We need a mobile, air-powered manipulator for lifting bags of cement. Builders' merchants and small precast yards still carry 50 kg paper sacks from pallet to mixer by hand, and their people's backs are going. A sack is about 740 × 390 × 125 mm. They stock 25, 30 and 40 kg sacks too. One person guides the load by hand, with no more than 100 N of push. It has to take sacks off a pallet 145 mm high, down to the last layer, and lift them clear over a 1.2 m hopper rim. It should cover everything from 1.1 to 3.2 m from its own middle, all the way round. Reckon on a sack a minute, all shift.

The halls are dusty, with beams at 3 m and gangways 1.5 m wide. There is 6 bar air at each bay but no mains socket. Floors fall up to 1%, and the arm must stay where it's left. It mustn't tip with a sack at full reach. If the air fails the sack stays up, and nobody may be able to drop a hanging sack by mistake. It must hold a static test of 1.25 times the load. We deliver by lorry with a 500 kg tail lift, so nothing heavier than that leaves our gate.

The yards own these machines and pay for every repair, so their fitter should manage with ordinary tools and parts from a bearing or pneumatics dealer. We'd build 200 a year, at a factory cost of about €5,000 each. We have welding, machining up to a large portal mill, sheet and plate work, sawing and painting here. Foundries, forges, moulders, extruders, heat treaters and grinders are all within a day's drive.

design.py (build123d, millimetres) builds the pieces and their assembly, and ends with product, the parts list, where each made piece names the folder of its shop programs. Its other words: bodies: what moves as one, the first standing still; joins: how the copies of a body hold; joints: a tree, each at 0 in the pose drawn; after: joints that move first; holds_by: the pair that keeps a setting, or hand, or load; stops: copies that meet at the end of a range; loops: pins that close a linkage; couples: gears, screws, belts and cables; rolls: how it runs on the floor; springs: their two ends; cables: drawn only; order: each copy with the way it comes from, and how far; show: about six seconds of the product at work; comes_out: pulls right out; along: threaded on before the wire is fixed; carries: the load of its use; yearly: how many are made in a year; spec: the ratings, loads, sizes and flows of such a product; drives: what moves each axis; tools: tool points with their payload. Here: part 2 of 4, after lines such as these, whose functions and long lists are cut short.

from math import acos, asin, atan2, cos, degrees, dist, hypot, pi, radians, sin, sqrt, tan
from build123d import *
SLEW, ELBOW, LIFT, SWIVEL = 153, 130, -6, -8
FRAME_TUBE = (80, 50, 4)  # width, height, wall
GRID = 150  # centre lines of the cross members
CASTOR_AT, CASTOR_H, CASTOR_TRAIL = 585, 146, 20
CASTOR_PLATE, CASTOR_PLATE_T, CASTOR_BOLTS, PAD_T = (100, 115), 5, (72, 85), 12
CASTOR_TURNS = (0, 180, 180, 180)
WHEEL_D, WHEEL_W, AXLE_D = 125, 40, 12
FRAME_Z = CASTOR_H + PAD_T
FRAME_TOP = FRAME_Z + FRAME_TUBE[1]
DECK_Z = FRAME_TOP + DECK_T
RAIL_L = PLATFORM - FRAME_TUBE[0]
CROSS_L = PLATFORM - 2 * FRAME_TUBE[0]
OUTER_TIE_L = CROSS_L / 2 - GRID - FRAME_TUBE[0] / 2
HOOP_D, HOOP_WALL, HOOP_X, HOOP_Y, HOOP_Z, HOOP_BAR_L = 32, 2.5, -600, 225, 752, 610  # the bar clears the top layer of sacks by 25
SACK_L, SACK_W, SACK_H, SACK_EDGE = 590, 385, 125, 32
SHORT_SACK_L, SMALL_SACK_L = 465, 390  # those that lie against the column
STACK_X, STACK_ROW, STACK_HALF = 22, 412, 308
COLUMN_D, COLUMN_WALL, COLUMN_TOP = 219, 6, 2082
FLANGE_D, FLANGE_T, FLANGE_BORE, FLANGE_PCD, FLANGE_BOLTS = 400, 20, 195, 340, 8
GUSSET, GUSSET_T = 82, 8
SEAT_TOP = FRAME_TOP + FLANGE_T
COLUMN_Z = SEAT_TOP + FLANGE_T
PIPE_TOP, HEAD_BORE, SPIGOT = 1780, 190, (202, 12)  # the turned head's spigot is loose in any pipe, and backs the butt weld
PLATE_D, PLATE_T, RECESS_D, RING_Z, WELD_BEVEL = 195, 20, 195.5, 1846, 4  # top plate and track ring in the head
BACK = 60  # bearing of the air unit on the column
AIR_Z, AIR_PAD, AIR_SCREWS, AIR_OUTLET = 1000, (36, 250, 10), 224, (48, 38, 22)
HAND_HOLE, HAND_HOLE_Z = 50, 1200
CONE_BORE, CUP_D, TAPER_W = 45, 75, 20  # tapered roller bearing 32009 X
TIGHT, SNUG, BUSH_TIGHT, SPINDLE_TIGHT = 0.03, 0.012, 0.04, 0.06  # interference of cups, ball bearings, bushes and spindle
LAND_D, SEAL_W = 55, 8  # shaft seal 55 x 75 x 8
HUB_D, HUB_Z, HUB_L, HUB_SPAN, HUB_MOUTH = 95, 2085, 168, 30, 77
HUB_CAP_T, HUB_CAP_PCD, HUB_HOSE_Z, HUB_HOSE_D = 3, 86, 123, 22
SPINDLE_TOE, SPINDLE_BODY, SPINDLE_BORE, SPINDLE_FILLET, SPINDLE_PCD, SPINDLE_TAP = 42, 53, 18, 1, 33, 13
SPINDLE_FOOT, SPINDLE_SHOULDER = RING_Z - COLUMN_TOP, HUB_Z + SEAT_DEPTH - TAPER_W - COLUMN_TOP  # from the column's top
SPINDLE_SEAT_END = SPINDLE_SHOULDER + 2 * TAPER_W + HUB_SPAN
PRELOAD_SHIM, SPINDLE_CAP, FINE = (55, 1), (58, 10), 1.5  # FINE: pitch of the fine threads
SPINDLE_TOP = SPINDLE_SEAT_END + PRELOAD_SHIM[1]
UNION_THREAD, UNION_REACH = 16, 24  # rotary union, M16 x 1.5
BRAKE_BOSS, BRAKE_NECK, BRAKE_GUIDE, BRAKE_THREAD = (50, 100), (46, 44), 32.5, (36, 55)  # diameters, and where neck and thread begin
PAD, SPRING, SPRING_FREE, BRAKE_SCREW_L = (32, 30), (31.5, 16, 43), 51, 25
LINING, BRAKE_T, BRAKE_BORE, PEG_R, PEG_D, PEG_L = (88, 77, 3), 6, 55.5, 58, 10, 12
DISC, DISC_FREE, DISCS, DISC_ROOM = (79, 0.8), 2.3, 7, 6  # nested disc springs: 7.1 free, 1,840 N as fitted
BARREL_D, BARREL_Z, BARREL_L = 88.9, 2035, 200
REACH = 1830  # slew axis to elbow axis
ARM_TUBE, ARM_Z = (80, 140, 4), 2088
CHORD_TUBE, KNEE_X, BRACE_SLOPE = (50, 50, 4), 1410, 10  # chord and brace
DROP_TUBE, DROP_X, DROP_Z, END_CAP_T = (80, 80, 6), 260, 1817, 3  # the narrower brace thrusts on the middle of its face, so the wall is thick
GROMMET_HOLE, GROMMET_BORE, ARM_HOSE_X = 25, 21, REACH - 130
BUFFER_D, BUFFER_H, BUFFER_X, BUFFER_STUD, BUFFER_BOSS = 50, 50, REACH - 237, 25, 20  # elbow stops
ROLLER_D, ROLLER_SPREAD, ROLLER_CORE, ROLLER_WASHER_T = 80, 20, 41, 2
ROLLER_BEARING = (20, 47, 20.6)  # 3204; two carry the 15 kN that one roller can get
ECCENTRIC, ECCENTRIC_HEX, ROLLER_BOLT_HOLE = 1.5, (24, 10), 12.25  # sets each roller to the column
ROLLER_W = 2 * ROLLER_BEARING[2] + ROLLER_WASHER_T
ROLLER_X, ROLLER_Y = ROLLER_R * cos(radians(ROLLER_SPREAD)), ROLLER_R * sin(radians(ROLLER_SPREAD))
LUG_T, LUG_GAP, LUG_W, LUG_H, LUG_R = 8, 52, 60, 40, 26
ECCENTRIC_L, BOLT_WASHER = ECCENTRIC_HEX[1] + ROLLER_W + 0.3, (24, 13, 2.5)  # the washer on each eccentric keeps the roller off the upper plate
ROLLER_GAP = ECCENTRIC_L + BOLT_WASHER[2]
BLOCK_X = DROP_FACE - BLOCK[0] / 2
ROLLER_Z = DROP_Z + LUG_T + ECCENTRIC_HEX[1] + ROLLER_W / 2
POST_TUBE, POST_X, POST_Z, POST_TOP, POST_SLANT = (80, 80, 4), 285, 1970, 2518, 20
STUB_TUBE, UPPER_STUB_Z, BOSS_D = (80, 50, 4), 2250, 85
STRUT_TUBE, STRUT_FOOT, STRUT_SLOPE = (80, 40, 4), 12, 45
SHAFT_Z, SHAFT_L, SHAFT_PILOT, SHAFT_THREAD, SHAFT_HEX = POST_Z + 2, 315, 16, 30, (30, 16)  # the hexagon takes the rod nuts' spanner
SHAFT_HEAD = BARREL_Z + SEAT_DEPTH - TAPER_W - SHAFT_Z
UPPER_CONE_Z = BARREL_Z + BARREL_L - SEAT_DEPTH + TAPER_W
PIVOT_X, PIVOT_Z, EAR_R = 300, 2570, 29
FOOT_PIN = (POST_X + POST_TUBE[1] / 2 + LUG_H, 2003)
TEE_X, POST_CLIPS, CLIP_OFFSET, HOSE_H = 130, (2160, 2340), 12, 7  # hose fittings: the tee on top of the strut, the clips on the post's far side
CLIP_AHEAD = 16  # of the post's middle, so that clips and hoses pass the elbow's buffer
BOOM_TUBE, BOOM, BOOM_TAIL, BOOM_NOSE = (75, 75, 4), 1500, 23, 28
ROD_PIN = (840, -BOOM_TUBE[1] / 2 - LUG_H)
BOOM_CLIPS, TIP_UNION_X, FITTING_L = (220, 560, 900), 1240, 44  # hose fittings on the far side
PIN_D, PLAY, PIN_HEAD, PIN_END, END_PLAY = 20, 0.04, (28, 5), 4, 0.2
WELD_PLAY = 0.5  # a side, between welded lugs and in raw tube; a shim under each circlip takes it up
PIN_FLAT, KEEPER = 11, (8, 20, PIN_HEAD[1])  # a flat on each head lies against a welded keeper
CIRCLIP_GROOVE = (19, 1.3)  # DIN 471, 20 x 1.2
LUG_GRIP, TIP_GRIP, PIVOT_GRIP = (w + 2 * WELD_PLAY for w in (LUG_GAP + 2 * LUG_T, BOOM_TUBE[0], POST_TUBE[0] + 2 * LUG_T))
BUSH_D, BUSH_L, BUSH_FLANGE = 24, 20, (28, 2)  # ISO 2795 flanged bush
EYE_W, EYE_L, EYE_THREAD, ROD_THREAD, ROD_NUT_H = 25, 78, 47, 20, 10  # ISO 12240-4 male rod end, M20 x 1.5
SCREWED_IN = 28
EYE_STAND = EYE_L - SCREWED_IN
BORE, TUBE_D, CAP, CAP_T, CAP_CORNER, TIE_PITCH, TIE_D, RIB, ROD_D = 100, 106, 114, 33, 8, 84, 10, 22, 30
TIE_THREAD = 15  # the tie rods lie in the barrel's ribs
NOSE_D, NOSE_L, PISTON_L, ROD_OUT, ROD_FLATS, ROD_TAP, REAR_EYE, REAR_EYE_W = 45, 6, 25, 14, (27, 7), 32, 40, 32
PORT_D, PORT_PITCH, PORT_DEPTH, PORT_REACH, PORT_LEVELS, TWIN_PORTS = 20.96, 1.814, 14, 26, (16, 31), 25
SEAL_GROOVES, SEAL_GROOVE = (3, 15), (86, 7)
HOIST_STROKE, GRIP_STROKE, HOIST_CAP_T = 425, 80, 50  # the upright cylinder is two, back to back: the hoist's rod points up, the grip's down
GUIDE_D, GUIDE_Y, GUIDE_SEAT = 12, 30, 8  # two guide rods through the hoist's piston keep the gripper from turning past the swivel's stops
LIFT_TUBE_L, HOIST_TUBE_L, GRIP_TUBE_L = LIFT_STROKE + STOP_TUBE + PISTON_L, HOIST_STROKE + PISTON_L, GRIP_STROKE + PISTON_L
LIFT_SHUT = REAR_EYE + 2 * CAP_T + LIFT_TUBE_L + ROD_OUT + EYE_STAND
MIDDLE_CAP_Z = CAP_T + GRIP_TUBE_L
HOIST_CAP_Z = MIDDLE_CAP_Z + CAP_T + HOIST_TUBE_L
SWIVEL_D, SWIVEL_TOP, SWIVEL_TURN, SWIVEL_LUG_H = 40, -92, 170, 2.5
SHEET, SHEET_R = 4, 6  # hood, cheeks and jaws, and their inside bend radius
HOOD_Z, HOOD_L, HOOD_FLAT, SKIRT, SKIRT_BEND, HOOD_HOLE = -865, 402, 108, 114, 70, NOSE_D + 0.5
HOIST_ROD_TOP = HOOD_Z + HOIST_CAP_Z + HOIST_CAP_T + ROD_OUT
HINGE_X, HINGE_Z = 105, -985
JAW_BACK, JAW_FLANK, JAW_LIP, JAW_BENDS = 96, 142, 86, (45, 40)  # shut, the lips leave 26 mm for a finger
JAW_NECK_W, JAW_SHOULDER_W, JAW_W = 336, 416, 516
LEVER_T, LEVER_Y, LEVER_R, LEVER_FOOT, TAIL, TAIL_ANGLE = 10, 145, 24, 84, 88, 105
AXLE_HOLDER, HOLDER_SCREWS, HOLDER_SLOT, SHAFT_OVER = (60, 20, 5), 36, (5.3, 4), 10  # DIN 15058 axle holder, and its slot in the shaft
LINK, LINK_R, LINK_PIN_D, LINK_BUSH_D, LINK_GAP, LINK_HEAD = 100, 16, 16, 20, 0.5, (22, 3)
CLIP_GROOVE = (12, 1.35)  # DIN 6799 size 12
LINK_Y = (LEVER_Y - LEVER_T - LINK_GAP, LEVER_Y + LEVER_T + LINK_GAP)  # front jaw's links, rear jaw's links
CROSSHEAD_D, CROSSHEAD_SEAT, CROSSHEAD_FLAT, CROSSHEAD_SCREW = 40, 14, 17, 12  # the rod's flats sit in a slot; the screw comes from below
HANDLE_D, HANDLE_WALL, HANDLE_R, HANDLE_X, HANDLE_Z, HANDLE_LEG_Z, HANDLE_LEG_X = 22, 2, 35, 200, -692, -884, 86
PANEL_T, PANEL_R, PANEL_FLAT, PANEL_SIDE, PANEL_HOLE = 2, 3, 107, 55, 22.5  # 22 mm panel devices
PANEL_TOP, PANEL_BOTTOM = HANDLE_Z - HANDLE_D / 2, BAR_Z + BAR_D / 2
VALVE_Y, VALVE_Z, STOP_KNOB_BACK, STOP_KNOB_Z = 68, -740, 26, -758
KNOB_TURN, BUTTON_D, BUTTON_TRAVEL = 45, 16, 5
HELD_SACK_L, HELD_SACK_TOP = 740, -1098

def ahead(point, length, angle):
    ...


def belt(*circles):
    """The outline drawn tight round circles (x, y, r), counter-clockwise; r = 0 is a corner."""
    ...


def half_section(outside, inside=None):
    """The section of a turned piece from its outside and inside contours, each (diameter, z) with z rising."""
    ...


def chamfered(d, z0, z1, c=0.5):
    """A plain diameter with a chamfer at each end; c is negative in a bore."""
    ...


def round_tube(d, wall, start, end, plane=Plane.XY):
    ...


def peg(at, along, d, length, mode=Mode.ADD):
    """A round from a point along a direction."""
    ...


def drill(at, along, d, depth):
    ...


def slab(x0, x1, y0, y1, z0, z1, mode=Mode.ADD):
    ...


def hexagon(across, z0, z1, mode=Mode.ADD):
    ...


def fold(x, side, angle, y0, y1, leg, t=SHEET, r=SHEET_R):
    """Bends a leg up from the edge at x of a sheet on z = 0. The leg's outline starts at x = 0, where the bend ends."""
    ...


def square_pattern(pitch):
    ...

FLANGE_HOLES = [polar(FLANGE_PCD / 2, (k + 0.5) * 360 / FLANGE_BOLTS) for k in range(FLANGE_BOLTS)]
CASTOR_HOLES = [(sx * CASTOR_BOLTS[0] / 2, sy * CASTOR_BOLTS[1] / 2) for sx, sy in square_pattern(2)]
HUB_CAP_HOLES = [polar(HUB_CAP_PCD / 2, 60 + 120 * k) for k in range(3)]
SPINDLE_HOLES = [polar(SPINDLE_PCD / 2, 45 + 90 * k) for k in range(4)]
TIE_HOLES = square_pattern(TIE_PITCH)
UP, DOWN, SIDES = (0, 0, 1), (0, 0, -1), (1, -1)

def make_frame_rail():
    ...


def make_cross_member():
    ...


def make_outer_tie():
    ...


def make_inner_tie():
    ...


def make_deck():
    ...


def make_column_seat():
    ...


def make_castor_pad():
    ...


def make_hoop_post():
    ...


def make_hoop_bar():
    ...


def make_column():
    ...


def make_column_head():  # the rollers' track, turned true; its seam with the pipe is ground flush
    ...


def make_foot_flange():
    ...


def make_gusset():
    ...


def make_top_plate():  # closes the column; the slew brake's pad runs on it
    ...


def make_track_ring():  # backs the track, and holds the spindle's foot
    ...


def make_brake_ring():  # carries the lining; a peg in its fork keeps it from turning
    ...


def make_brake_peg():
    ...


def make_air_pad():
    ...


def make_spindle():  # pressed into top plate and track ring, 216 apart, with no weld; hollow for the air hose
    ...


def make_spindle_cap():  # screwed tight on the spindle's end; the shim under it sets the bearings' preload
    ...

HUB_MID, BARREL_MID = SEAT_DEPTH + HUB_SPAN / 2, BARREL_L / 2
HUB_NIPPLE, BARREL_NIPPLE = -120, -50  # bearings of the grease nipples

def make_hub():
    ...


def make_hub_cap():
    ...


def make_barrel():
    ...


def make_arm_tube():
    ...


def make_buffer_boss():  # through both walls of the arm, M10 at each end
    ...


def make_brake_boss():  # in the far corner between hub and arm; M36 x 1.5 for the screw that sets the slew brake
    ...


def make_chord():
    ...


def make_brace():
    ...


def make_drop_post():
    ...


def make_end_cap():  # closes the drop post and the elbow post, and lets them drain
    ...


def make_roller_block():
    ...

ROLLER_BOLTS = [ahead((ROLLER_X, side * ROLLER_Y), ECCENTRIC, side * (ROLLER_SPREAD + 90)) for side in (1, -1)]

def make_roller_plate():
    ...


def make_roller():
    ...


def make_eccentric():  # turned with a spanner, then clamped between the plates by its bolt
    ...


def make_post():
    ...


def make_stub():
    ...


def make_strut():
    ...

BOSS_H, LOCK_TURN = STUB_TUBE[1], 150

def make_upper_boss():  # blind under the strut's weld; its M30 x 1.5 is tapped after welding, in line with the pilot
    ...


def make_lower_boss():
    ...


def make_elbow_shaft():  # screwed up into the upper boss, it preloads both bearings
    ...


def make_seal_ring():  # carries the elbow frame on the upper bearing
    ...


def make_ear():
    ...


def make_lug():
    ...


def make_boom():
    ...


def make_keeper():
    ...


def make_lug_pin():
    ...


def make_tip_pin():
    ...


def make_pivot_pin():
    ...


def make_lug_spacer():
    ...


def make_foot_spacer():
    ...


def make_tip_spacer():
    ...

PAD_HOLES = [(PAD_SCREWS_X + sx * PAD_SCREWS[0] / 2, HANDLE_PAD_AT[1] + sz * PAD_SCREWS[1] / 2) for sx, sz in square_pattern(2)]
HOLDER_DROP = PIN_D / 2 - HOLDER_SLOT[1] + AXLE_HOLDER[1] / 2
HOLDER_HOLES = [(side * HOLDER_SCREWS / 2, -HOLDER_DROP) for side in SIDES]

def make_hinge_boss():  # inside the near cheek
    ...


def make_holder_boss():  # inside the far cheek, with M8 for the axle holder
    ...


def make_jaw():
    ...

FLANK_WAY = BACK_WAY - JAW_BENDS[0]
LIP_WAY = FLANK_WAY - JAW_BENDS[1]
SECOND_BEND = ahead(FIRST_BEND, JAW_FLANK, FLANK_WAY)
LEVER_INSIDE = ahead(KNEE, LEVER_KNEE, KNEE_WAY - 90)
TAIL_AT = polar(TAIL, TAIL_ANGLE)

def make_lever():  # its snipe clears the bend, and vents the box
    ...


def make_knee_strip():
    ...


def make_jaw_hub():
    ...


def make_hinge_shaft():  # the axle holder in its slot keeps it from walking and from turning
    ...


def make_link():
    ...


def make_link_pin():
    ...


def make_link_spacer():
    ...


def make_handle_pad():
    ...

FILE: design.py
def panel_flats():
    """The panel, with y = 0 at its top, and its two sides; the left one carries the stop valve, and the right one is slotted for the second hand's button."""
    h = PANEL_TOP - PANEL_BOTTOM
    with BuildSketch() as front:
        Rectangle(2 * PANEL_FLAT, h, align=(Align.CENTER, Align.MAX))
        with Locations((0, VALVE_Z - PANEL_TOP)), GridLocations(2 * VALVE_Y, 0, 2, 1):
            Circle(PANEL_HOLE / 2, mode=Mode.SUBTRACT)
    side, knob = belt((0, -h, 0), (PANEL_SIDE - 8, 8 - h, 8), (PANEL_SIDE - 8, -8, 8), (0, 0, 0)), (STOP_KNOB_BACK, STOP_KNOB_Z - PANEL_TOP)
    with BuildSketch() as left:
        add(side)
        with Locations(knob):
            Circle(PANEL_HOLE / 2, mode=Mode.SUBTRACT)
    with BuildSketch() as right:
        add(side)
        with Locations(knob):
            SlotCenterPoint((PANEL_SIDE / 2, 0), (0, 0), BUTTON_D + 2, mode=Mode.SUBTRACT)
    return front.sketch, [(PANEL_FLAT, 1, 90, -h, 0, left.sketch), (-PANEL_FLAT, -1, 90, -h, 0, right.sketch)]


def make_panel():
    front, sides = panel_flats()
    with BuildPart() as panel:
        extrude(front, amount=PANEL_T)
        for side in sides:
            fold(*side, t=PANEL_T, r=PANEL_R)
    return panel.part


# ================================================================ bought: fasteners and bearings
def cap_screw(d, length, head, key):  # ISO 4762
    with BuildPart() as screw:
        peg((0, 0, 0), DOWN, d, length)
        peg((0, 0, 0), UP, head, d)
        hexagon(key, 0.45 * d, d, Mode.SUBTRACT)
    return screw.part


def button_screw(d, length, head, key):  # ISO 7380
    h = 0.55 * d
    with BuildPart() as screw:
        revolve(half_section([(d, -length), (d, 0), (head, 0), (head, 0.15 * h), (0.8 * head, 0.65 * h), (0.5 * head, h)]), Axis.Z)
        hexagon(key, 0.4 * h, h, Mode.SUBTRACT)
    return screw.part


def hex_bolt(d, length, across, h):  # ISO 4017
    with BuildPart() as bolt:
        peg((0, 0, 0), DOWN, d, length)
        hexagon(across, 0, h)
    return bolt.part


def set_screw(d, length):  # ISO 4026
    with BuildPart() as screw:
        peg((0, 0, 0), DOWN, d, length)
        hexagon(d / 2, -0.4 * d, 0, Mode.SUBTRACT)
    return screw.part


def hex_nut(d, across, h):
    with BuildPart() as nut:
        hexagon(across, 0, h)
        Hole(d / 2)
    return nut.part


def ring(d, bore, h):
    return round_tube(d, (d - bore) / 2, 0, h)


def turned(outside, inside=None):
    with BuildPart() as piece:
        revolve(half_section(outside, inside), Axis.Z)
    return piece.part


def make_disc_spring():  # drawn 0.2 into its seat
    d, t = DISC
    rise = DISC_ROOM - DISCS * t + 0.2
    return turned([(d, 0), (d, t)], [(BRAKE_BORE, rise), (BRAKE_BORE, rise + t)])


def make_circlip():  # DIN 471
    with BuildPart() as clip:
        with BuildSketch():
            with Locations((-0.5, 0)):
                Circle(11.6)
            with Locations((10.8, 3.6), (10.8, -3.6)):
                Circle(2.4)
                Circle(1, mode=Mode.SUBTRACT)
            Circle(CIRCLIP_GROOVE[0] / 2, mode=Mode.SUBTRACT)
            Rectangle(20, 2.6, align=(Align.MIN, Align.CENTER), mode=Mode.SUBTRACT)
        extrude(amount=1.2)
    return clip.part


def make_e_clip():  # DIN 6799
    with BuildPart() as clip:
        with BuildSketch():
            Circle(11.5)
            Circle(CLIP_GROOVE[0] / 2, mode=Mode.SUBTRACT)
            Rectangle(20, 10.2, align=(Align.MIN, Align.CENTER), mode=Mode.SUBTRACT)
        extrude(amount=1.3)
    return clip.part


def make_bearing_cone():  # with its rollers; the back face is at z = 0
    return turned([(60, 0), (60, 2.5), (70.6, 4.5), (62.6, 19), (54, 19), (54, TAPER_W)], [(CONE_BORE + 2 * SPINDLE_FILLET, 0), (CONE_BORE, SPINDLE_FILLET), (CONE_BORE, TAPER_W)])


def make_bearing_cup():
    return turned([(CUP_D, 4.5), (CUP_D, TAPER_W)], [(70.7, 4.5), (62.7, 19), (62.7, TAPER_W)])


def make_shaft_seal():  # free size: its rubber coat and its lip are squeezed
    lip = LAND_D - 0.8
    return turned([(CUP_D + 0.2, 0), (CUP_D + 0.2, SEAL_W)],
                  [(LAND_D + 3, 0), (lip, 3), (lip, SEAL_W - 2), (LAND_D + 5, SEAL_W - 2), (LAND_D + 5, 2), (CUP_D - 4, 2), (CUP_D - 4, SEAL_W)])


def make_grease_nipple():  # DIN 71412 A
    with BuildPart() as nipple:
        add(turned([(6, -5.5), (6, 3), (4.5, 3), (4.5, 6), (6.5, 7.5), (6.5, 8.5), (4, 10.5)]))
        hexagon(7, 0, 3)
    return nipple.part


def make_flanged_bush():  # the flange's inner face is at z = 0
    return turned([(BUSH_D + BUSH_TIGHT, -BUSH_L), (BUSH_D + BUSH_TIGHT, 0), (BUSH_FLANGE[0], 0), BUSH_FLANGE], [(PIN_D, -BUSH_L), (PIN_D, BUSH_FLANGE[1])])


def make_axle_holder():  # DIN 15058; the shaft's axis is at the origin
    with BuildPart() as holder:
        with BuildSketch():
            with Locations((0, -HOLDER_DROP)):
                Rectangle(*AXLE_HOLDER[:2])
            with Locations(*HOLDER_HOLES):
                Circle(9 / 2, mode=Mode.SUBTRACT)
        extrude(amount=AXLE_HOLDER[2])
    return holder.part


def make_rod_end():  # the shank points to -z, the eye's axis is y
    with BuildPart() as end:
        add(turned([(ROD_THREAD, -EYE_L), (ROD_THREAD, -26), (17, -20)]))
        peg((0, -9, 0), (0, 1, 0), 50, 18)
        Sphere(17.5, mode=Mode.SUBTRACT)
    return end.part


def make_rod_end_ball():
    with BuildPart() as ball:
        Sphere(17.47, rotation=(90, 0, 0))
        Box(40, EYE_W, 40, mode=Mode.INTERSECT)
        drill((0, -EYE_W, 0), (0, 1, 0), PIN_D, 2 * EYE_W)
    return ball.part


SWIVEL_FOOT, SWIVEL_RACE = HOIST_ROD_TOP + ROD_NUT_H + 2, (SWIVEL_TOP - 30, SWIVEL_TOP - 18)


def stop_lug(turn, rise):
    """One of the swivel's two lugs, which keep the hoses from winding up."""
    with BuildSketch(Plane.XZ.rotated((0, 0, turn - (180 - SWIVEL_TURN) / 2))) as section, Locations((13, SWIVEL_TOP + rise)):
        Rectangle(SWIVEL_D / 2 - 13, SWIVEL_LUG_H, align=Align.MIN)
    revolve(section.sketch, Axis.Z, 180 - SWIVEL_TURN)


def make_swivel_stem():
    low, high = SWIVEL_RACE
    under = SWIVEL_TOP + SWIVEL_LUG_H + 0.2
    with BuildPart() as stem:
        add(turned([(32, low), (32, high), (20, high), (20, under), (SWIVEL_D, under), (SWIVEL_D, SWIVEL_TOP + 9), (27, SWIVEL_TOP + 12)]))
        hexagon(27, SWIVEL_TOP + 10, -EYE_STAND)
        drill((0, 0, -EYE_STAND), DOWN, ROD_THREAD, ROD_TAP)
        stop_lug(0, 0.2)
    return stem.part


def make_swivel_body():  # its stud goes into the hoist's rod
    low, high = SWIVEL_RACE
    stud = HOIST_ROD_TOP - SCREWED_IN
    with BuildPart() as body:
        add(turned([(ROD_THREAD, stud), (ROD_THREAD, SWIVEL_FOOT), (SWIVEL_D - 6, SWIVEL_FOOT), (SWIVEL_D, SWIVEL_FOOT + 3), (SWIVEL_D, SWIVEL_TOP)],
                   [(0, stud), (0, low - 0.1), (32.1, low - 0.1), (32.1, high), (20.1, high), (20.1, SWIVEL_TOP)]))
        stop_lug(180, 0)
    return body.part


def make_buffer():  # rubber, on an M10 stud
    return turned([(10, -BUFFER_STUD), (10, 0), (BUFFER_D, 0), (BUFFER_D, BUFFER_H - 3), (BUFFER_D - 6, BUFFER_H)])


def make_grommet():  # for a 4 mm wall below z = 0
    rim = GROMMET_HOLE + 5
    return turned([(rim, -6), (rim, -4), (GROMMET_HOLE, -4), (GROMMET_HOLE, 0), (rim, 0), (rim, 2)], chamfered(GROMMET_BORE, -6, 2, -1.5))


def make_hand_hole_plug():  # a blind grommet, bent to the column round the z axis; the hose passes through its middle
    with BuildPart() as wall:
        add(round_tube(COLUMN_D, COLUMN_WALL, -HAND_HOLE, HAND_HOLE))
        drill((0, 0, 0), (1, 0, 0), HAND_HOLE, COLUMN_D)
    with BuildPart() as plug:
        add(round_tube(COLUMN_D + 4, COLUMN_WALL + 4, -HAND_HOLE, HAND_HOLE))
        peg((0, 0, 0), (1, 0, 0), HAND_HOLE + 6, COLUMN_D, Mode.INTERSECT)
        add(wall.part, mode=Mode.SUBTRACT)
        drill((0, 0, 0), (1, 0, 0), 11, COLUMN_D)
    return plug.part


def tube_plug(d, wall):  # the tube's end is at z = 0, and its bore squeezes the three ribs
    bore = d - 2 * wall
    ribs = [point for z in (-12, -8, -4) for point in ((bore - 2, z), (bore + 0.8, z + 1.5), (bore + 0.8, z + 2.5), (bore - 2, z + 2.5))]
    return turned([*ribs, (bore - 2, 0), (d, 0), (d, 1.5), (d - 4, 3)])


def hose_fitting(length, bore=0, sides=SIDES):
    """A saddle on z = 0 for one M4 screw, with a sleeve along x at each side."""
    with BuildPart() as fitting:
        slab(-6, 6, -CLIP_OFFSET, CLIP_OFFSET, 0, 3)
        for side in sides:
            socket((-length / 2, side * CLIP_OFFSET, HOSE_H), (1, 0, 0), length)
            if bore:
                drill((-length / 2, side * CLIP_OFFSET, HOSE_H), (1, 0, 0), bore, length)
        drill((0, 0, 0), UP, 4.5, 3)
    return fitting.part


def make_supply_tee():  # its branch points to +y
    with BuildPart() as tee:
        add(hose_fitting(FITTING_L, sides=(-1,)))
        peg((FITTING_L / 2 - 8, -CLIP_OFFSET, HOSE_H), (0, 1, 0), 11, 2 * CLIP_OFFSET)
    return tee.part


# ================================================================ bought: castors
def make_castor_plate():  # the swivel axis is z, the floor z = 0
    with BuildPart() as plate:
        with BuildSketch(Plane.XY.offset(CASTOR_H - CASTOR_PLATE_T)):
            RectangleRounded(*CASTOR_PLATE, 10)
            with Locations(*CASTOR_HOLES):
                Circle(11 / 2, mode=Mode.SUBTRACT)
        extrude(amount=CASTOR_PLATE_T)
        add(turned([(28, 126), (28, 127.9), (16, 127.9), (16, 134.1), (72, 134.1), (76, CASTOR_H - CASTOR_PLATE_T)]))  # raceway and kingpin
    return plate.part


def make_castor_fork():
    inner, hub = WHEEL_W / 2 + 2, (CASTOR_TRAIL, WHEEL_D / 2)
    with BuildPart() as fork:
        add(round_tube(72, 27.95, 128, 134))
        for y in (inner + 5, -inner):
            with BuildSketch(Plane.XZ.offset(-y)):
                add(belt((*hub, 14), (26, 131, 0), (-26, 131, 0)))
            extrude(amount=5)
        peg((hub[0], -inner - 11, hub[1]), (0, 1, 0), 18, 6)
        peg((hub[0], inner + 5, hub[1]), (0, 1, 0), 18, 6)
        peg((hub[0], -inner, hub[1]), (0, 1, 0), AXLE_D, 2 * inner)
    return fork.part


def make_castor_wheel():
    half, boss = WHEEL_W / 2, WHEEL_W / 2 + 1.8
    side = [(34, boss), (38, 6), (92, 6), (98, half), (WHEEL_D - 8, half), (WHEEL_D, half - 5)]
    with BuildPart() as wheel:
        revolve(half_section([(d, -z) for d, z in side] + side[::-1], [(AXLE_D + 0.1, -boss), (AXLE_D + 0.1, boss)]), Axis.Z)
        with PolarLocations(33, 6):
            Box(34, 4, WHEEL_W - 8)
    return wheel.part


# ================================================================ bought: cylinders, along +z from the rear cap's outer face, ports toward +y
def cap_block(t=CAP_T):
    with BuildPart() as cap:
        with BuildSketch():
            RectangleRounded(CAP, CAP, CAP_CORNER)
        extrude(amount=t)
        with Locations(*TIE_HOLES):
            Hole(TIE_D / 2)
    return cap.part


def air_port(x=0):
    drill((x, CAP / 2, CAP_T / 2), (0, -1, 0), PORT_D, PORT_DEPTH)
    drill((x, CAP / 2, CAP_T / 2), (0, -1, 0), 10, CAP / 2)


def make_rear_cap():
    with BuildPart() as cap:
        add(cap_block())
        air_port()
        drill((0, 0, CAP_T), DOWN, 40, CAP_T - 8)
        with BuildSketch(Plane.XZ):
            add(belt((26, 0, 0), (-26, 0, 0), (0, -REAR_EYE, 21)))
            with Locations((0, -REAR_EYE)):
                Circle(PIN_D / 2, mode=Mode.SUBTRACT)
        extrude(amount=REAR_EYE_W / 2, both=True)
    return cap.part


def make_middle_cap():  # one port leads down to the grip's piston, the other up to the hoist's
    with BuildPart() as cap:
        add(cap_block())
        for side in SIDES:
            air_port(side * TWIN_PORTS)
            drill((side * TWIN_PORTS, 8, CAP_T / 2), (0, 0, -side), 10, CAP_T)
            drill((0, side * GUIDE_Y, CAP_T), DOWN, GUIDE_D, GUIDE_SEAT)
    return cap.part


def front_cap(t=CAP_T):
    with BuildPart() as cap:
        add(cap_block(t))
        air_port()
        peg((0, 0, t), UP, NOSE_D, NOSE_L)
        drill((0, 0, 0), UP, 40, CAP_T - 8)
        Hole(ROD_D / 2 + 0.03)
    return cap.part


def make_hoist_front_cap():
    with BuildPart() as cap:
        add(front_cap(HOIST_CAP_T))
        for side in SIDES:
            drill((0, side * GUIDE_Y, 0), UP, GUIDE_D, GUIDE_SEAT)
    return cap.part


def cylinder_tube(length, stop=0):
    with BuildPart() as tube:
        with BuildSketch():
            Circle(TUBE_D / 2)
            with Locations(*square_pattern(CAP - RIB - 4)):
                RectangleRounded(RIB, RIB, CAP_CORNER - 2)
            with Locations(*TIE_HOLES):
                Circle(TIE_D / 2, mode=Mode.SUBTRACT)
            Circle(BORE / 2, mode=Mode.SUBTRACT)
        extrude(amount=length)
        if stop:
            add(round_tube(BORE, 3, length - stop, length))
    return tube.part


def tie_rod(length):
    return turned([(TIE_D, -TIE_THREAD), (TIE_D, length + TIE_THREAD)])


def piston_rod(length, tap):
    """Piston at z = 0, with grooves for its two seals; the rod ends in spanner flats and a tapped hole."""
    piston = BORE - 0.1
    grooves = [point for z in SEAL_GROOVES for point in ((piston, z), (SEAL_GROOVE[0], z), (SEAL_GROOVE[0], z + SEAL_GROOVE[1]), (piston, z + SEAL_GROOVE[1]))]
    with BuildPart() as rod:
        add(turned([(piston, 0), *grooves, (piston, PISTON_L), (ROD_D, PISTON_L), (ROD_D, length)]))
        for x in (ROD_FLATS[0] / 2, -ROD_FLATS[0] / 2 - ROD_D):
            slab(x, x + ROD_D, -ROD_D, ROD_D, length - ROD_FLATS[1], length, Mode.SUBTRACT)
        drill((0, 0, length), DOWN, tap, ROD_TAP)
    return rod.part


def make_hoist_piston_rod():
    with BuildPart() as rod:
        add(piston_rod(HOIST_ROD_L, ROD_THREAD))
        for side in SIDES:
            drill((0, side * GUIDE_Y, 0), UP, GUIDE_D + PLAY, PISTON_L)
    return rod.part


def make_hoist_guide_rod():
    return turned([(GUIDE_D, -GUIDE_SEAT), (GUIDE_D, HOIST_TUBE_L + GUIDE_SEAT)])


def make_piston_seal():  # free size; the tube squeezes it by an eighth
    return ring(BORE + 2, SEAL_GROOVE[0], SEAL_GROOVE[1])


# ================================================================ bought: air
def socket(at, along, length=12):
    """A push-in socket for a hose."""
    peg(at, along, 14, length)


def port_valve(holding):
    """Banjo valve in a G1/2 port, axis z; its hoses leave toward +x. A holding valve has a pilot socket too, and a bleed button on top."""
    with BuildPart() as valve:
        peg((0, 0, 0), DOWN, PORT_D, PORT_DEPTH - 3)
        hexagon(24, 0, 6)
        peg((0, 0, 6), UP, 24, 32 if holding else 20)
        for level in PORT_LEVELS[:1 + holding]:
            socket((0, 0, level), (1, 0, 0), PORT_REACH)
        if holding:
            peg((0, 0, 38), UP, 8, 4)
    return valve.part


def make_silencer():
    with BuildPart() as silencer:
        add(turned([(PORT_D, 3 - PORT_DEPTH), (PORT_D, 6), (19, 6), (16, 20), (6, 20), (6, 26)]))
        hexagon(24, 0, 6)
    return silencer.part


def make_air_unit():  # x outward from its pad: coupling, lockable valve, filter, regulator and gauge
    with BuildPart() as unit:
        slab(0, 4, -AIR_PAD[0] / 2, AIR_PAD[0] / 2, -AIR_PAD[1] / 2, AIR_PAD[1] / 2)
        slab(4, 74, -27, 27, -25, 25)
        slab(24, 70, -68, -27, -22, 22)
        peg((48, 0, -25), DOWN, 46, 65)
        peg((48, 0, -90), DOWN, 12, 10)
        peg((48, 0, 25), UP, 44, 28)
        peg((48, 0, 53), UP, 34, 30)
        peg((74, 0, 0), (1, 0, 0), 42, 20)
        peg((47, -47, 22), UP, 30, 22)
        peg((47, -47, -22), DOWN, 16, 40)
        slab(38, 58, 27, 48, -10, 10)
        socket(AIR_OUTLET, DOWN)
        for z in (-AIR_SCREWS / 2, AIR_SCREWS / 2):
            drill((0, 0, z), (1, 0, 0), 6.6, 4)
    return unit.part


UNION_Z = COLUMN_TOP + SPINDLE_TOP + SPINDLE_CAP[1]
UNION_LEVEL, UNION_SOCKET = HUB_Z + HUB_HOSE_Z - UNION_Z, -SPINDLE_CAP[1] - 12


def make_union_stem():  # screwed into the spindle cap from above, with the column's hose in its lower end
    low, high = UNION_LEVEL - 15, UNION_LEVEL + 15
    with BuildPart() as stem:
        add(turned([(14, UNION_SOCKET), (14, -SPINDLE_CAP[1]), (UNION_THREAD, -SPINDLE_CAP[1]), (UNION_THREAD, 0), (21, 0), (21, low), (14, low), (14, high)]))
        hexagon(17, high, high + 7)
    return stem.part


def make_union_ring():
    with BuildPart() as banjo:
        peg((0, 0, UNION_LEVEL - 14.9), UP, 26, 29.8)
        socket((0, 0, UNION_LEVEL), (1, 0, 0), UNION_REACH)
        Hole(14.1 / 2)
    return banjo.part


PANEL_BACK, PANEL_INSIDE = HANDLE_X - PANEL_T / 2, PANEL_FLAT + PANEL_R
NECK, STEM_D, SOCKET_L = (22, 10), 10, 10  # M22 x 1 necks
CONTROL_DEPTH, CONTROL_Y, CONTROL_Z = 40, (-81, PANEL_FLAT), (-814, -718)
BUTTON_AT = (-PANEL_R - STOP_KNOB_BACK, PANEL_FLAT, STOP_KNOB_Z)
CONTROL_PORTS = {"supply": (-36, -762), "hoist": (70, -730), "hoist pilot": (92, -730), "boom": (92, -754), "open": (92, -778), "shut": (70, -802), "grip pilot": (92, -802)}
STOP_BODY, STOP_PORTS = (27, 28, 58), (-32, -4)  # depth, width, height; inlet and outlet, from the button's level


def plunger_room(at, along):
    """For a button's stem, and for the collar that ends its travel both ways."""
    drill(at, along, STEM_D + 0.1, 6)
    drill(Vector(at) + 6 * Vector(along), along, STEM_D + 4.2, 3 + BUTTON_TRAVEL)


def plunger(*head):
    """A button along z, with its collar 6 below z = 0."""
    return turned([(STEM_D + 4, -9), (STEM_D + 4, -6), (STEM_D, -6), *head])


def make_control_unit():  # behind the panel at x = 0, at the gripper's heights
    with BuildPart() as unit:
        slab(-CONTROL_DEPTH, 0, *CONTROL_Y, *CONTROL_Z)
        for side in SIDES:
            peg((0, side * VALVE_Y, VALVE_Z), (1, 0, 0), *NECK)
            plunger_room((NECK[1], side * VALVE_Y, VALVE_Z), (-1, 0, 0))
        plunger_room(BUTTON_AT, (0, -1, 0))
        for y, z in CONTROL_PORTS.values():
            socket((-CONTROL_DEPTH, y, z), (-1, 0, 0), SOCKET_L)
    return unit.part


def make_knob():  # turns on a neck's end, at z = 0
    with BuildPart() as knob:
        add(plunger((STEM_D, 0.1), (20, 0.1), (20, 4)))
        with BuildSketch(Plane.XY.offset(4)):
            SlotOverall(19, 7)
        extrude(amount=11)
    return knob.part


def make_button():
    return plunger((STEM_D, BUTTON_TRAVEL + 0.2), (BUTTON_D, BUTTON_TRAVEL + 0.2), (BUTTON_D, 12), (BUTTON_D - 2, 13))


def make_stop_valve():  # behind the panel's side at x = 0; its sockets point to -y
    depth, w, h = STOP_BODY
    with BuildPart() as valve:
        slab(-depth, 0, -w / 2, w / 2, 16 - h, 16)
        peg((0, 0, 0), (1, 0, 0), *NECK)
        plunger_room((NECK[1], 0, 0), (-1, 0, 0))
        for z in STOP_PORTS:
            socket((-depth / 2, -w / 2, z), (0, -1, 0), SOCKET_L)
    return valve.part


STOP_STUD = (BUTTON_TRAVEL + 0.2, BUTTON_TRAVEL + 7)


def make_stop_stem():  # M6 for its head
    return plunger((STEM_D, STOP_STUD[0]), (6, STOP_STUD[0]), (6, STOP_STUD[1]))


def make_stop_head():  # a mushroom
    low, top = STOP_STUD[0], STOP_STUD[1] + 4
    return turned([(16, low), (30, low + 3), (30, low + 6), (22, top - 1), (10, top)], [(6, low), (6, top - 2), (0, top - 2), (0, top)])


# ================================================================ sacks
def sack(length):
    with BuildPart() as full:
        Box(length, SACK_W, SACK_H, align=(Align.CENTER, Align.CENTER, Align.MIN))
        fillet(full.edges().filter_by(Axis.Z), 1.5 * SACK_EDGE)
        fillet(full.edges().filter_by(Plane.XY), SACK_EDGE)
    return full.part


def make_held_sack():
    """A sack as the shut jaws squeeze it, from the hinge line down."""
    r = 34

    def inside(bend, way):  # a point one radius in from a face of the jaw
        return ahead((HINGE_X + bend[0], bend[1]), r - SHEET_R, way - 90)

    flank, lip = inside(SECOND_BEND, FLANK_WAY), inside(SECOND_BEND, LIP_WAY)
    shoulder = (HINGE_X + LEVER_INSIDE[0] - r, HELD_SACK_TOP - HINGE_Z - r)
    hip = ahead(flank, (shoulder[0] - flank[0]) / cos(radians(FLANK_WAY)), FLANK_WAY)
    belly = ahead(flank, -(r - SHEET_R) * tan(radians(JAW_BENDS[1] / 2)), FLANK_WAY)
    keel = ahead(lip, -lip[0] / cos(radians(LIP_WAY)), LIP_WAY)
    outline = belt(*[(x, z, r) for x, z in (keel, belly, hip, shoulder)], *[(-x, z, r) for x, z in (shoulder, hip, belly)]).face()
    middle, end = outline.center(), HELD_SACK_L / 2
    rows = [(JAW_W / 2 + 4, 1, 0), (end - 80, 0.99, 7), (end - 45, 0.88, 17), (end - 16, 0.7, 22), (end, 0.42, 24)]
    with BuildPart() as held:
        extrude(Plane.XZ * outline, amount=rows[0][0], both=True)
        for side in (1, -1):
            loft([Plane.XZ.offset(side * y) * outline.scale(size, about=middle).translate((0, rise, 0)) for y, size, rise in rows])
    return held.part


# ================================================================ where the links stand
def rod_pin_at(lift):
    """The lift cylinder's upper pin, in the plane of the elbow frame."""
    return ahead(ahead((PIVOT_X, PIVOT_Z), ROD_PIN[0], lift), ROD_PIN[1], lift + 90)


def lift_at(length):
    """The boom's angle at a pin distance of the lift cylinder."""
    a, b = dist((PIVOT_X, PIVOT_Z), FOOT_PIN), hypot(*ROD_PIN)
    return degrees(acos((a * a + b * b - length ** 2) / (2 * a * b)) + atan2(FOOT_PIN[1] - PIVOT_Z, FOOT_PIN[0] - PIVOT_X) - atan2(ROD_PIN[1], ROD_PIN[0]))


def crosshead_at(opening):
    """The crosshead's height at an opening of the jaws."""
    x, z = ahead((HINGE_X, HINGE_Z), TAIL, TAIL_ANGLE + opening)
    return z - sqrt(LINK ** 2 - x * x)


def opening_at(z):
    """The jaws' opening at a height of the crosshead."""
    d = hypot(HINGE_X, z - HINGE_Z)
    return 180 - degrees(asin((z - HINGE_Z) / d) + acos((TAIL ** 2 + d * d - LINK ** 2) / (2 * TAIL * d))) - TAIL_ANGLE


LIFT_LENGTH = dist(FOOT_PIN, rod_pin_at(LIFT))
LIFT_OUT = LIFT_LENGTH - LIFT_SHUT
LIFT_SLOPE = degrees(asin((rod_pin_at(LIFT)[1] - FOOT_PIN[1]) / LIFT_LENGTH))
LIFT_ROD_L, HOIST_ROD_L = LIFT_TUBE_L + CAP_T + ROD_OUT, HOIST_TUBE_L + HOIST_CAP_T + ROD_OUT
CROSSHEAD_Z = crosshead_at(0)
JAW_SWING = round(opening_at(CROSSHEAD_Z - GRIP_STROKE), 2)
GRIP_ROD_L = HOOD_Z + MIDDLE_CAP_Z - CROSSHEAD_Z - CROSSHEAD_SEAT
BRAKE_Y = (ARM_TUBE[0] + BRAKE_BOSS[0]) / 2
LINK_SLOPE = degrees(asin((HINGE_Z + TAIL_AT[1] - CROSSHEAD_Z) / LINK))

GROUND = Location()
REAR = Rot(0, 0, BACK)
ARM = Rot(0, 0, SLEW)
POST = ARM * Pos(REACH, 0, 0) * Rot(0, 0, ELBOW)
JIB = POST * Pos(PIVOT_X, 0, PIVOT_Z) * Rot(0, -LIFT, 0)
RAM = POST * Pos(FOOT_PIN[0], 0, FOOT_PIN[1]) * Rot(0, 90 - LIFT_SLOPE, 0) * Pos(0, 0, REAR_EYE)
HANGER = JIB * Pos(BOOM, 0, 0) * Rot(0, LIFT, 0)
HEAD = HANGER * Rot(0, 0, SWIVEL)
TWIN = HEAD * Pos(0, 0, HOOD_Z) * Rot(0, 0, 90)  # the upright cylinder, its ports toward the rear
CLOSER, HOIST = TWIN * Pos(0, 0, MIDDLE_CAP_Z) * Rot(0, 180, 0), TWIN * Pos(0, 0, MIDDLE_CAP_Z + CAP_T)  # from the middle cap along each rod
STRUT = POST * Pos(STRUT_FOOT, 0, UPPER_STUB_Z + BOSS_H) * Rot(0, -STRUT_SLOPE, 0)
JAWS = [HEAD * Rot(0, 0, turn) * Pos(HINGE_X, 0, HINGE_Z) for turn in (0, 180)]
CASTORS = [Pos(x, y, 0) for x, y in square_pattern(2 * CASTOR_AT)]
FORKS = [place * Rot(0, 0, turn) for place, turn in zip(CASTORS, CASTOR_TURNS)]
ROLLERS = [ARM * Pos(ROLLER_X, side * ROLLER_Y, ROLLER_Z) * Rot(0, 0, side * (ROLLER_SPREAD + 90)) for side in (1, -1)]
FLIP, UPRIGHT = Rot(180, 0, 0), Rot(90, 0, 0)  # UPRIGHT stands a plate in the xz plane, its thickness toward -y
LINKS = [HEAD * Rot(0, 0, turn) * Pos(0, side * y, CROSSHEAD_Z) * Rot(0, -LINK_SLOPE, 0) for turn, y in zip((0, 180), LINK_Y) for side in SIDES]
FOOT_AXIS, ROD_AXIS, TIP_AXIS = POST * Pos(FOOT_PIN[0], 0, FOOT_PIN[1]), JIB * Pos(ROD_PIN[0], 0, ROD_PIN[1]), JIB * Pos(BOOM, 0, 0)
CONTROL = HEAD * Pos(PANEL_BACK, 0, 0)
STOPPER = CONTROL * Pos(BUTTON_AT[0], -PANEL_INSIDE, STOP_KNOB_Z) * Rot(0, 0, -90)
NECKS = [place * Rot(0, 90, 0) for place in (*(CONTROL * Pos(0, side * VALVE_Y, VALVE_Z) for side in SIDES), STOPPER)]  # lift, grip, stop
KNOBS, BUTTON = [place * Pos(0, 0, NECK[1]) for place in NECKS], CONTROL * Pos(*BUTTON_AT) * Rot(-90, 0, 0)
AIR_UNIT, HAND = REAR * Pos(COLUMN_D / 2 + AIR_PAD[2], 0, AIR_Z), REAR * Pos(0, 0, HAND_HOLE_Z)
SLEW_BRAKE = ARM * Pos(sqrt(((HUB_D + BRAKE_BOSS[0]) / 2) ** 2 - BRAKE_Y ** 2), -BRAKE_Y, COLUMN_TOP)
ELBOW_BRAKE = POST * Pos(0, 0, BARREL_Z + BARREL_L)
ROLLER_PLATES = [ARM * Pos(0, 0, DROP_Z + LUG_T) * FLIP, ARM * Pos(0, 0, DROP_Z + LUG_T + ROLLER_GAP)]
HINGES = [HEAD * Pos(side * HINGE_X, 0, HINGE_Z) for side in SIDES]


def across(side, y):
    """On an axis along y, at that distance to one side, with +z pointing outward."""
    return Pos(0, side * y, 0) * Rot(-90 * side, 0, 0)


def port(cylinder, z, turn, x=0):
    """A cylinder's port; its valve's sockets point sideways (turn 0) or back along the cylinder (90)."""
    return cylinder * Pos(x, CAP / 2, z + CAP_T / 2) * Rot(-90, 0, 0) * Rot(0, 0, turn)


def radial(r, turn, z):
    return Rot(0, 0, turn) * Pos(r, 0, z) * Rot(0, 90, 0)


HOLDERS = [port(RAM, 0, 120), port(TWIN, HOIST_CAP_Z, 90), port(TWIN, 0, 0)]  # lift, hoist, grip
SILENCERS = [port(RAM, CAP_T + LIFT_TUBE_L, 0), port(TWIN, MIDDLE_CAP_Z, 0, -TWIN_PORTS)]
FLOW = port(TWIN, MIDDLE_CAP_Z, 90, TWIN_PORTS)
CLIPS = [*(POST * Pos(POST_X + CLIP_AHEAD, 0, z) * Rot(0, -90, 0) * across(1, POST_TUBE[0] / 2) for z in POST_CLIPS),
         *(JIB * Pos(x, 0, 0) * across(1, BOOM_TUBE[0] / 2) for x in BOOM_CLIPS)]
TEE, TIP_UNION = STRUT * Pos(TEE_X, 0, STRUT_TUBE[1] / 2), JIB * Pos(TIP_UNION_X, 0, 0) * across(1, BOOM_TUBE[0] / 2)

TAPERS = [ARM * Pos(0, 0, COLUMN_TOP + SPINDLE_SHOULDER), ARM * Pos(0, 0, COLUMN_TOP + SPINDLE_SEAT_END) * FLIP,
          POST * Pos(0, 0, SHAFT_Z + SHAFT_HEAD), POST * Pos(0, 0, UPPER_CONE_Z) * FLIP]
PIN_AXES = [place * across(1, 0) for place in (FOOT_AXIS, ROD_AXIS, TIP_AXIS, JIB)]
PIN_GRIPS = [LUG_GRIP, LUG_GRIP, TIP_GRIP, PIVOT_GRIP]
LINK_PINS = [jaw * Pos(TAIL_AT[0], 0, TAIL_AT[1]) * across(side, y - way * (LEVER_T / 2 + END_PLAY)) * (GROUND if way > 0 else FLIP)
             for jaw, y, way in zip(JAWS, LINK_Y, (1, -1)) for side in SIDES]
PAD_BOLTS = [HEAD * Pos(x, 0, z) * across(side, HOOD_L / 2) for side in SIDES for x, z in PAD_HOLES]


def stacked(x, y, layer, turn=0):
    return Pos(STACK_X + x, y, DECK_Z + layer * SACK_H) * Rot(0, 0, turn)


SACKS = ([stacked(sx * STACK_ROW, sy * STACK_HALF, 0, 90) for sx in SIDES for sy in SIDES]
         + [stacked(sx * STACK_HALF, sy * STACK_ROW, 1) for sx in SIDES for sy in SIDES]
         + [stacked(sx * STACK_ROW, sy * STACK_HALF, 2, 90) for sx in SIDES for sy in SIDES] + [stacked(sx * STACK_HALF, sy * STACK_ROW, 3) for sx in SIDES for sy in SIDES])
SHORT_AT, SMALL_AT = (COLUMN_D + SHORT_SACK_L) / 2 + 4, STACK_HALF + (SACK_L - SMALL_SACK_L) / 2
SHORT_SACKS = [*(stacked(s * SHORT_AT - STACK_X, 0, 1) for s in SIDES), *(stacked(0, s * SHORT_AT, 2, 90) for s in SIDES), *(stacked(s * SHORT_AT - STACK_X, 0, 3) for s in SIDES)]
SMALL_SACKS = [stacked(0, s * SMALL_AT, 0, 90) for s in SIDES]

if __name__ == "__main__":
    frame_rail, cross_member, outer_tie, inner_tie = make_frame_rail(), make_cross_member(), make_outer_tie(), make_inner_tie()
    castor_pad, castor_plate, castor_fork, castor_wheel = make_castor_pad(), make_castor_plate(), make_castor_fork(), make_castor_wheel()
    hoop_post, gusset, end_cap, roller_plate, roller, stub = make_hoop_post(), make_gusset(), make_end_cap(), make_roller_plate(), make_roller(), make_stub()
    ear, lug, lug_pin, lug_spacer, tip_spacer = make_ear(), make_lug(), make_lug_pin(), make_lug_spacer(), make_tip_spacer()
    eccentric, foot_spacer, handle_pad, hinge_boss, holder_boss = make_eccentric(), make_foot_spacer(), make_handle_pad(), make_hinge_boss(), make_holder_boss()
    jaw, lever, jaw_hub, hinge_shaft = make_jaw(), make_lever(), make_jaw_hub(), make_hinge_shaft()
    link, link_pin, link_spacer, link_bush = make_link(), make_link_pin(), make_link_spacer(), ring(LINK_BUSH_D + BUSH_TIGHT, LINK_PIN_D, LEVER_T)
    cone, cup, seal, nipple = make_bearing_cone(), make_bearing_cup(), make_shaft_seal(), make_grease_nipple()
    disc_spring, spindle_screw = make_disc_spring(), cap_screw(6, 20, 10, 5)
    roller_bearing_inner, roller_bearing_outer = ring(28.6, PIN_D, ROLLER_BEARING[2]), ring(ROLLER_BEARING[1], 28.7, ROLLER_BEARING[2])
    keeper, shim, support_washer = make_keeper(), ring(28, PIN_D + 0.1, 2 * WELD_PLAY), ring(28, PIN_D + 0.1, ROLLER_WASHER_T)
    circlip, e_clip, bush, axle_holder = make_circlip(), make_e_clip(), make_flanged_bush(), make_axle_holder()
    rod_end, ball, rod_nut, piston_seal = make_rod_end(), make_rod_end_ball(), hex_nut(ROD_THREAD, 30, ROD_NUT_H), make_piston_seal()
    holding_valve, silencer, knob, panel_nut = port_valve(True), make_silencer(), make_knob(), ring(28, NECK[0], NECK[1] - PANEL_T)
    buffer, hose_clip, lift_tie, twin_tie = make_buffer(), hose_fitting(12, 11), tie_rod(LIFT_TUBE_L), tie_rod(HOIST_CAP_Z - CAP_T)
    guide_rod, knee_strip = make_hoist_guide_rod(), make_knee_strip()
    hoop_plug, handle_plug = tube_plug(HOOP_D, HOOP_WALL), tube_plug(HANDLE_D, HANDLE_WALL)
    castor_bolt, foot_bolt, foot_washer = hex_bolt(10, 16, 16, 6.4), hex_bolt(16, 40, 24, 10), ring(30, 17, 3)
    air_screw, cylinder_screw, cap_button = cap_screw(6, 12, 10, 5), cap_screw(10, 25, 16, 8), button_screw(4, 10, 7.6, 2.5)
    clip_screw, holder_screw = button_screw(4, 8, 7.6, 2.5), cap_screw(8, 20, 13, 6)
    roller_bolt, roller_washer, roller_nut = hex_bolt(12, 90, 18, 7.5), ring(*BOLT_WASHER), hex_nut(12, 18, 14.4)
    handle_screw, handle_nut = button_screw(6, 16, 10.5, 4), hex_nut(6, 10, 7)
    full_sack, short_sack, small_sack = sack(SACK_L), sack(SHORT_SACK_L), sack(SMALL_SACK_L)
    frame_mid = FRAME_Z + FRAME_TUBE[1] / 2
    assembly = Compound(children=[
        *[Rot(0, 0, 90 * k) * Pos(0, -RAIL_L / 2, frame_mid) * frame_rail for k in range(4)],  # Frame rail
        *[Pos(s * GRID, 0, frame_mid) * Rot(0, 0, 90) * cross_member for s in SIDES],  # Cross member
        *[Pos(sx * (CROSS_L - OUTER_TIE_L) / 2, sy * GRID, frame_mid) * outer_tie for sx in SIDES for sy in SIDES],  # Outer tie
        *[Pos(0, s * GRID, frame_mid) * inner_tie for s in SIDES],  # Inner tie
        Pos(0, 0, FRAME_TOP) * make_deck(),  # Deck-1
        REAR * Pos(0, 0, FRAME_TOP) * make_column_seat(),  # Column seat-1
        *[place * Pos(0, 0, CASTOR_H) * castor_pad for place in CASTORS],  # Castor pad
        *[Pos(HOOP_X, s * HOOP_Y, HOOP_Z) * Rot(90, 0, 0) * Rot(0, 0, -90) * hoop_post for s in SIDES],  # Hoop post
        Pos(HOOP_X, 0, HOOP_Z) * Rot(0, 0, 90) * make_hoop_bar(),  # Hoop bar-1
        *[Pos(HOOP_X, 0, HOOP_Z) * across(s, HOOP_BAR_L / 2) * hoop_plug for s in SIDES],  # Hoop plug
        *[place * castor_plate for place in CASTORS],  # Castor plate
        *[place * castor_fork for place in FORKS],  # Castor fork
        *[place * Pos(CASTOR_TRAIL, 0, WHEEL_D / 2) * UPRIGHT * castor_wheel for place in FORKS],  # Castor wheel
        *[place * Pos(x, y, CASTOR_H - CASTOR_PLATE_T) * FLIP * castor_bolt for place in CASTORS for x, y in CASTOR_HOLES],  # Castor bolt
        REAR * Pos(0, 0, SEAT_TOP) * make_foot_flange(),  # Foot flange-1
        REAR * Pos(0, 0, COLUMN_Z) * make_column(),  # Column-1
        *[REAR * Rot(0, 0, k * 360 / FLANGE_BOLTS) * Pos(COLUMN_D / 2, GUSSET_T / 2, COLUMN_Z) * UPRIGHT * gusset for k in range(FLANGE_BOLTS)],  # Gusset
        Pos(0, 0, PIPE_TOP) * make_column_head(),  # Column head-1
        Pos(0, 0, RING_Z) * make_track_ring(),  # Track ring-1
        Pos(0, 0, COLUMN_TOP - PLATE_T) * make_top_plate(),  # Top plate-1
        Pos(0, 0, COLUMN_TOP) * make_spindle(),  # Spindle-1
        HAND * make_hand_hole_plug(),  # Hand hole plug-1
        AIR_UNIT * Pos(-AIR_PAD[2], 0, 0) * Plane.YZ.location * make_air_pad(),  # Air pad-1
        *[REAR * Pos(x, y, COLUMN_Z) * foot_washer for x, y in FLANGE_HOLES],  # Foot washer
        *[REAR * Pos(x, y, COLUMN_Z + 3) * foot_bolt for x, y in FLANGE_HOLES],  # Foot bolt
        AIR_UNIT * make_air_unit(),  # Air unit-1
        *[AIR_UNIT * Pos(4, 0, s * AIR_SCREWS / 2) * Rot(0, 90, 0) * air_screw for s in SIDES],  # Air screw
        *[place * cone for place in TAPERS],  # Bearing cone
        *[place * cup for place in TAPERS],  # Bearing cup
        Pos(0, 0, COLUMN_TOP + SPINDLE_SEAT_END) * ring(PRELOAD_SHIM[0], CONE_BORE + 0.1, PRELOAD_SHIM[1]),  # Preload shim-1
        Pos(0, 0, COLUMN_TOP + SPINDLE_TOP) * make_spindle_cap(),  # Spindle cap-1
        *[Pos(x, y, UNION_Z) * spindle_screw for x, y in SPINDLE_HOLES],  # Spindle screw
        Pos(0, 0, UNION_Z) * make_union_stem(),  # Union stem-1
        ARM * Pos(0, 0, UNION_Z) * make_union_ring(),  # Union ring-1
        ARM * Pos(0, 0, HUB_Z) * make_hub(),  # Hub-1
        ARM * Pos(0, 0, HUB_Z + HUB_L) * make_hub_cap(),  # Hub cap-1
        *[ARM * Pos(x, y, HUB_Z + HUB_L + HUB_CAP_T) * cap_button for x, y in HUB_CAP_HOLES],  # Cap screw
        ARM * Pos(0, 0, ARM_Z + ARM_TUBE[1] / 2) * make_arm_tube(),  # Arm tube-1
        ARM * Pos(REACH, 0, BARREL_Z) * make_barrel(),  # Barrel-1
        ARM * Pos(REACH, 0, ARM_Z - CHORD_TUBE[1] / 2) * make_chord(),  # Chord-1
        ARM * Pos(KNEE_X, 0, ARM_Z - CHORD_TUBE[1] / 2) * Rot(0, -BRACE_SLOPE, 0) * make_brace(),  # Brace-1
        ARM * Pos(DROP_X, 0, DROP_Z) * Rot(0, -90, 0) * make_drop_post(),  # Drop post-1
        ARM * Pos(DROP_X, 0, DROP_Z - END_CAP_T) * end_cap,  # End cap-1
        ARM * Pos(0, 0, HUB_Z) * seal,  # Shaft seal-1
        ARM * Pos(REACH, 0, BARREL_Z) * seal,  # Shaft seal-2
        ARM * Pos(REACH, 0, BARREL_Z + BARREL_L) * FLIP * seal,  # Shaft seal-3
        ARM * radial(HUB_D / 2, HUB_NIPPLE, HUB_Z + HUB_MID) * nipple,  # Grease nipple-1
        ARM * Pos(REACH, 0, 0) * radial(BARREL_D / 2, BARREL_NIPPLE, BARREL_Z + BARREL_MID) * nipple,  # Grease nipple-2
        SLEW_BRAKE * Pos(0, 0, ARM_Z - COLUMN_TOP) * make_brake_boss(),  # Brake boss-1
        SLEW_BRAKE * turned(chamfered(PAD[0], 0, PAD[1], 1)),  # Brake pad-1
        SLEW_BRAKE * Pos(0, 0, PAD[1]) * ring(*SPRING),  # Brake spring-1
        SLEW_BRAKE * Pos(0, 0, PAD[1] + SPRING[2] + BRAKE_SCREW_L) * set_screw(BRAKE_THREAD[0], BRAKE_SCREW_L),  # Brake screw-1
        ARM * Pos(BUFFER_X, 0, ARM_Z + ARM_TUBE[1] / 2) * UPRIGHT * make_buffer_boss(),  # Buffer boss-1
        *[ARM * Pos(BUFFER_X, 0, ARM_Z + ARM_TUBE[1] / 2) * across(s, ARM_TUBE[0] / 2) * buffer for s in SIDES],  # Buffer
        ARM * Pos(ARM_HOSE_X, 0, ARM_Z + ARM_TUBE[1]) * make_grommet(),  # Grommet-1
        ARM * Pos(BLOCK_X, 0, DROP_Z + LUG_T + ROLLER_GAP / 2) * make_roller_block(),  # Roller block-1
        *[place * roller_plate for place in ROLLER_PLATES],  # Roller plate
        *[place * Pos(0, 0, -ROLLER_W / 2 - ECCENTRIC_HEX[1]) * eccentric for place in ROLLERS],  # Eccentric
        *[ARM * Pos(x, y, DROP_Z + LUG_T + ECCENTRIC_L) * roller_washer for x, y in ROLLER_BOLTS],  # Roller washer
        *[ARM * Pos(x, y, DROP_Z + ROLLER_GAP + 2 * LUG_T) * roller_bolt for x, y in ROLLER_BOLTS],  # Roller bolt
        *[ARM * Pos(x, y, DROP_Z) * FLIP * roller_nut for x, y in ROLLER_BOLTS],  # Roller nut
        *[place * Pos(0, 0, -ROLLER_W / 2) * roller for place in ROLLERS],  # Roller
        *[place * end * Pos(0, 0, -ROLLER_W / 2) * roller_bearing_inner for place in ROLLERS for end in (GROUND, FLIP)],  # Roller bearing inner
        *[place * end * Pos(0, 0, -ROLLER_W / 2) * roller_bearing_outer for place in ROLLERS for end in (GROUND, FLIP)],  # Roller bearing outer
        *[place * Pos(0, 0, -ROLLER_WASHER_T / 2) * support_washer for place in ROLLERS],  # Support washer
        *[place * Pos(0, 0, WELD_PLAY - LUG_GRIP / 2) * lug_pin for place in PIN_AXES[:2]],  # Lug pin
        PIN_AXES[2] * Pos(0, 0, WELD_PLAY - TIP_GRIP / 2) * make_tip_pin(),  # Tip pin-1
        PIN_AXES[3] * Pos(0, 0, WELD_PLAY - PIVOT_GRIP / 2) * make_pivot_pin(),  # Pivot pin-1
        *[place * Pos(0, 0, grip / 2 + WELD_PLAY + END_PLAY + 0.05) * circlip for place, grip in zip(PIN_AXES, PIN_GRIPS)],  # Circlip
        *[place * Pos(0, 0, grip / 2 - WELD_PLAY) * shim for place, grip in zip(PIN_AXES, PIN_GRIPS)],  # Shim
        *[place * Pos(PIN_FLAT + 0.3 + KEEPER[0] / 2, 0, WELD_PLAY - (grip + KEEPER[2]) / 2) * keeper for place, grip in zip(PIN_AXES, PIN_GRIPS)],  # Keeper
        POST * Pos(POST_X, 0, POST_Z) * Rot(0, -90, 0) * make_post(),  # Post-1
        POST * Pos(POST_X, 0, POST_Z - END_CAP_T) * end_cap,  # End cap-2
        *[POST * Pos(0, 0, z + BOSS_H / 2) * stub for z in (POST_Z, UPPER_STUB_Z)],  # Stub
        POST * Pos(0, 0, POST_Z) * make_lower_boss(),  # Lower boss-1
        POST * Pos(0, 0, UPPER_STUB_Z) * make_upper_boss(),  # Upper boss-1
        STRUT * make_strut(),  # Strut-1
        *[POST * Pos(PIVOT_X, s * (POST_TUBE[0] + LUG_T) / 2 + LUG_T / 2, PIVOT_Z) * UPRIGHT * ear for s in SIDES],  # Ear
        *[FOOT_AXIS * Rot(0, 90, 0) * Pos(0, s * (LUG_GAP + LUG_T) / 2 + LUG_T / 2, 0) * UPRIGHT * lug for s in SIDES],  # Lug
        *[ROD_AXIS * Rot(0, 180, 0) * Pos(0, s * (LUG_GAP + LUG_T) / 2 + LUG_T / 2, 0) * UPRIGHT * lug for s in SIDES],  # Lug
        POST * Pos(0, 0, SHAFT_Z) * make_elbow_shaft(),  # Elbow shaft-1
        POST * Pos(0, 0, UPPER_CONE_Z) * make_seal_ring(),  # Seal ring-1
        POST * radial((LAND_D - PLAY) / 2 + 16, LOCK_TURN, POST_Z + BOSS_H / 2) * set_screw(10, 16),  # Lock screw-1
        ELBOW_BRAKE * ring(*LINING),  # Brake lining-1
        ELBOW_BRAKE * Pos(0, 0, LINING[2]) * make_brake_ring(),  # Brake ring-1
        ELBOW_BRAKE * Pos(PEG_R, 0, LINING[2]) * make_brake_peg(),  # Brake peg-1
        *[ELBOW_BRAKE * Pos(0, 0, LINING[2] + BRAKE_T + k * DISC[1]) * disc_spring for k in range(DISCS)],  # Disc spring
        *[place * hose_clip for place in CLIPS],  # Hose clip
        TEE * make_supply_tee(),  # Supply tee-1
        TIP_UNION * hose_fitting(FITTING_L),  # Tip union-1
        *[place * Pos(0, 0, 3) * clip_screw for place in (*CLIPS, TEE, TIP_UNION)],  # Clip screw
        JIB * make_boom(),  # Boom-1
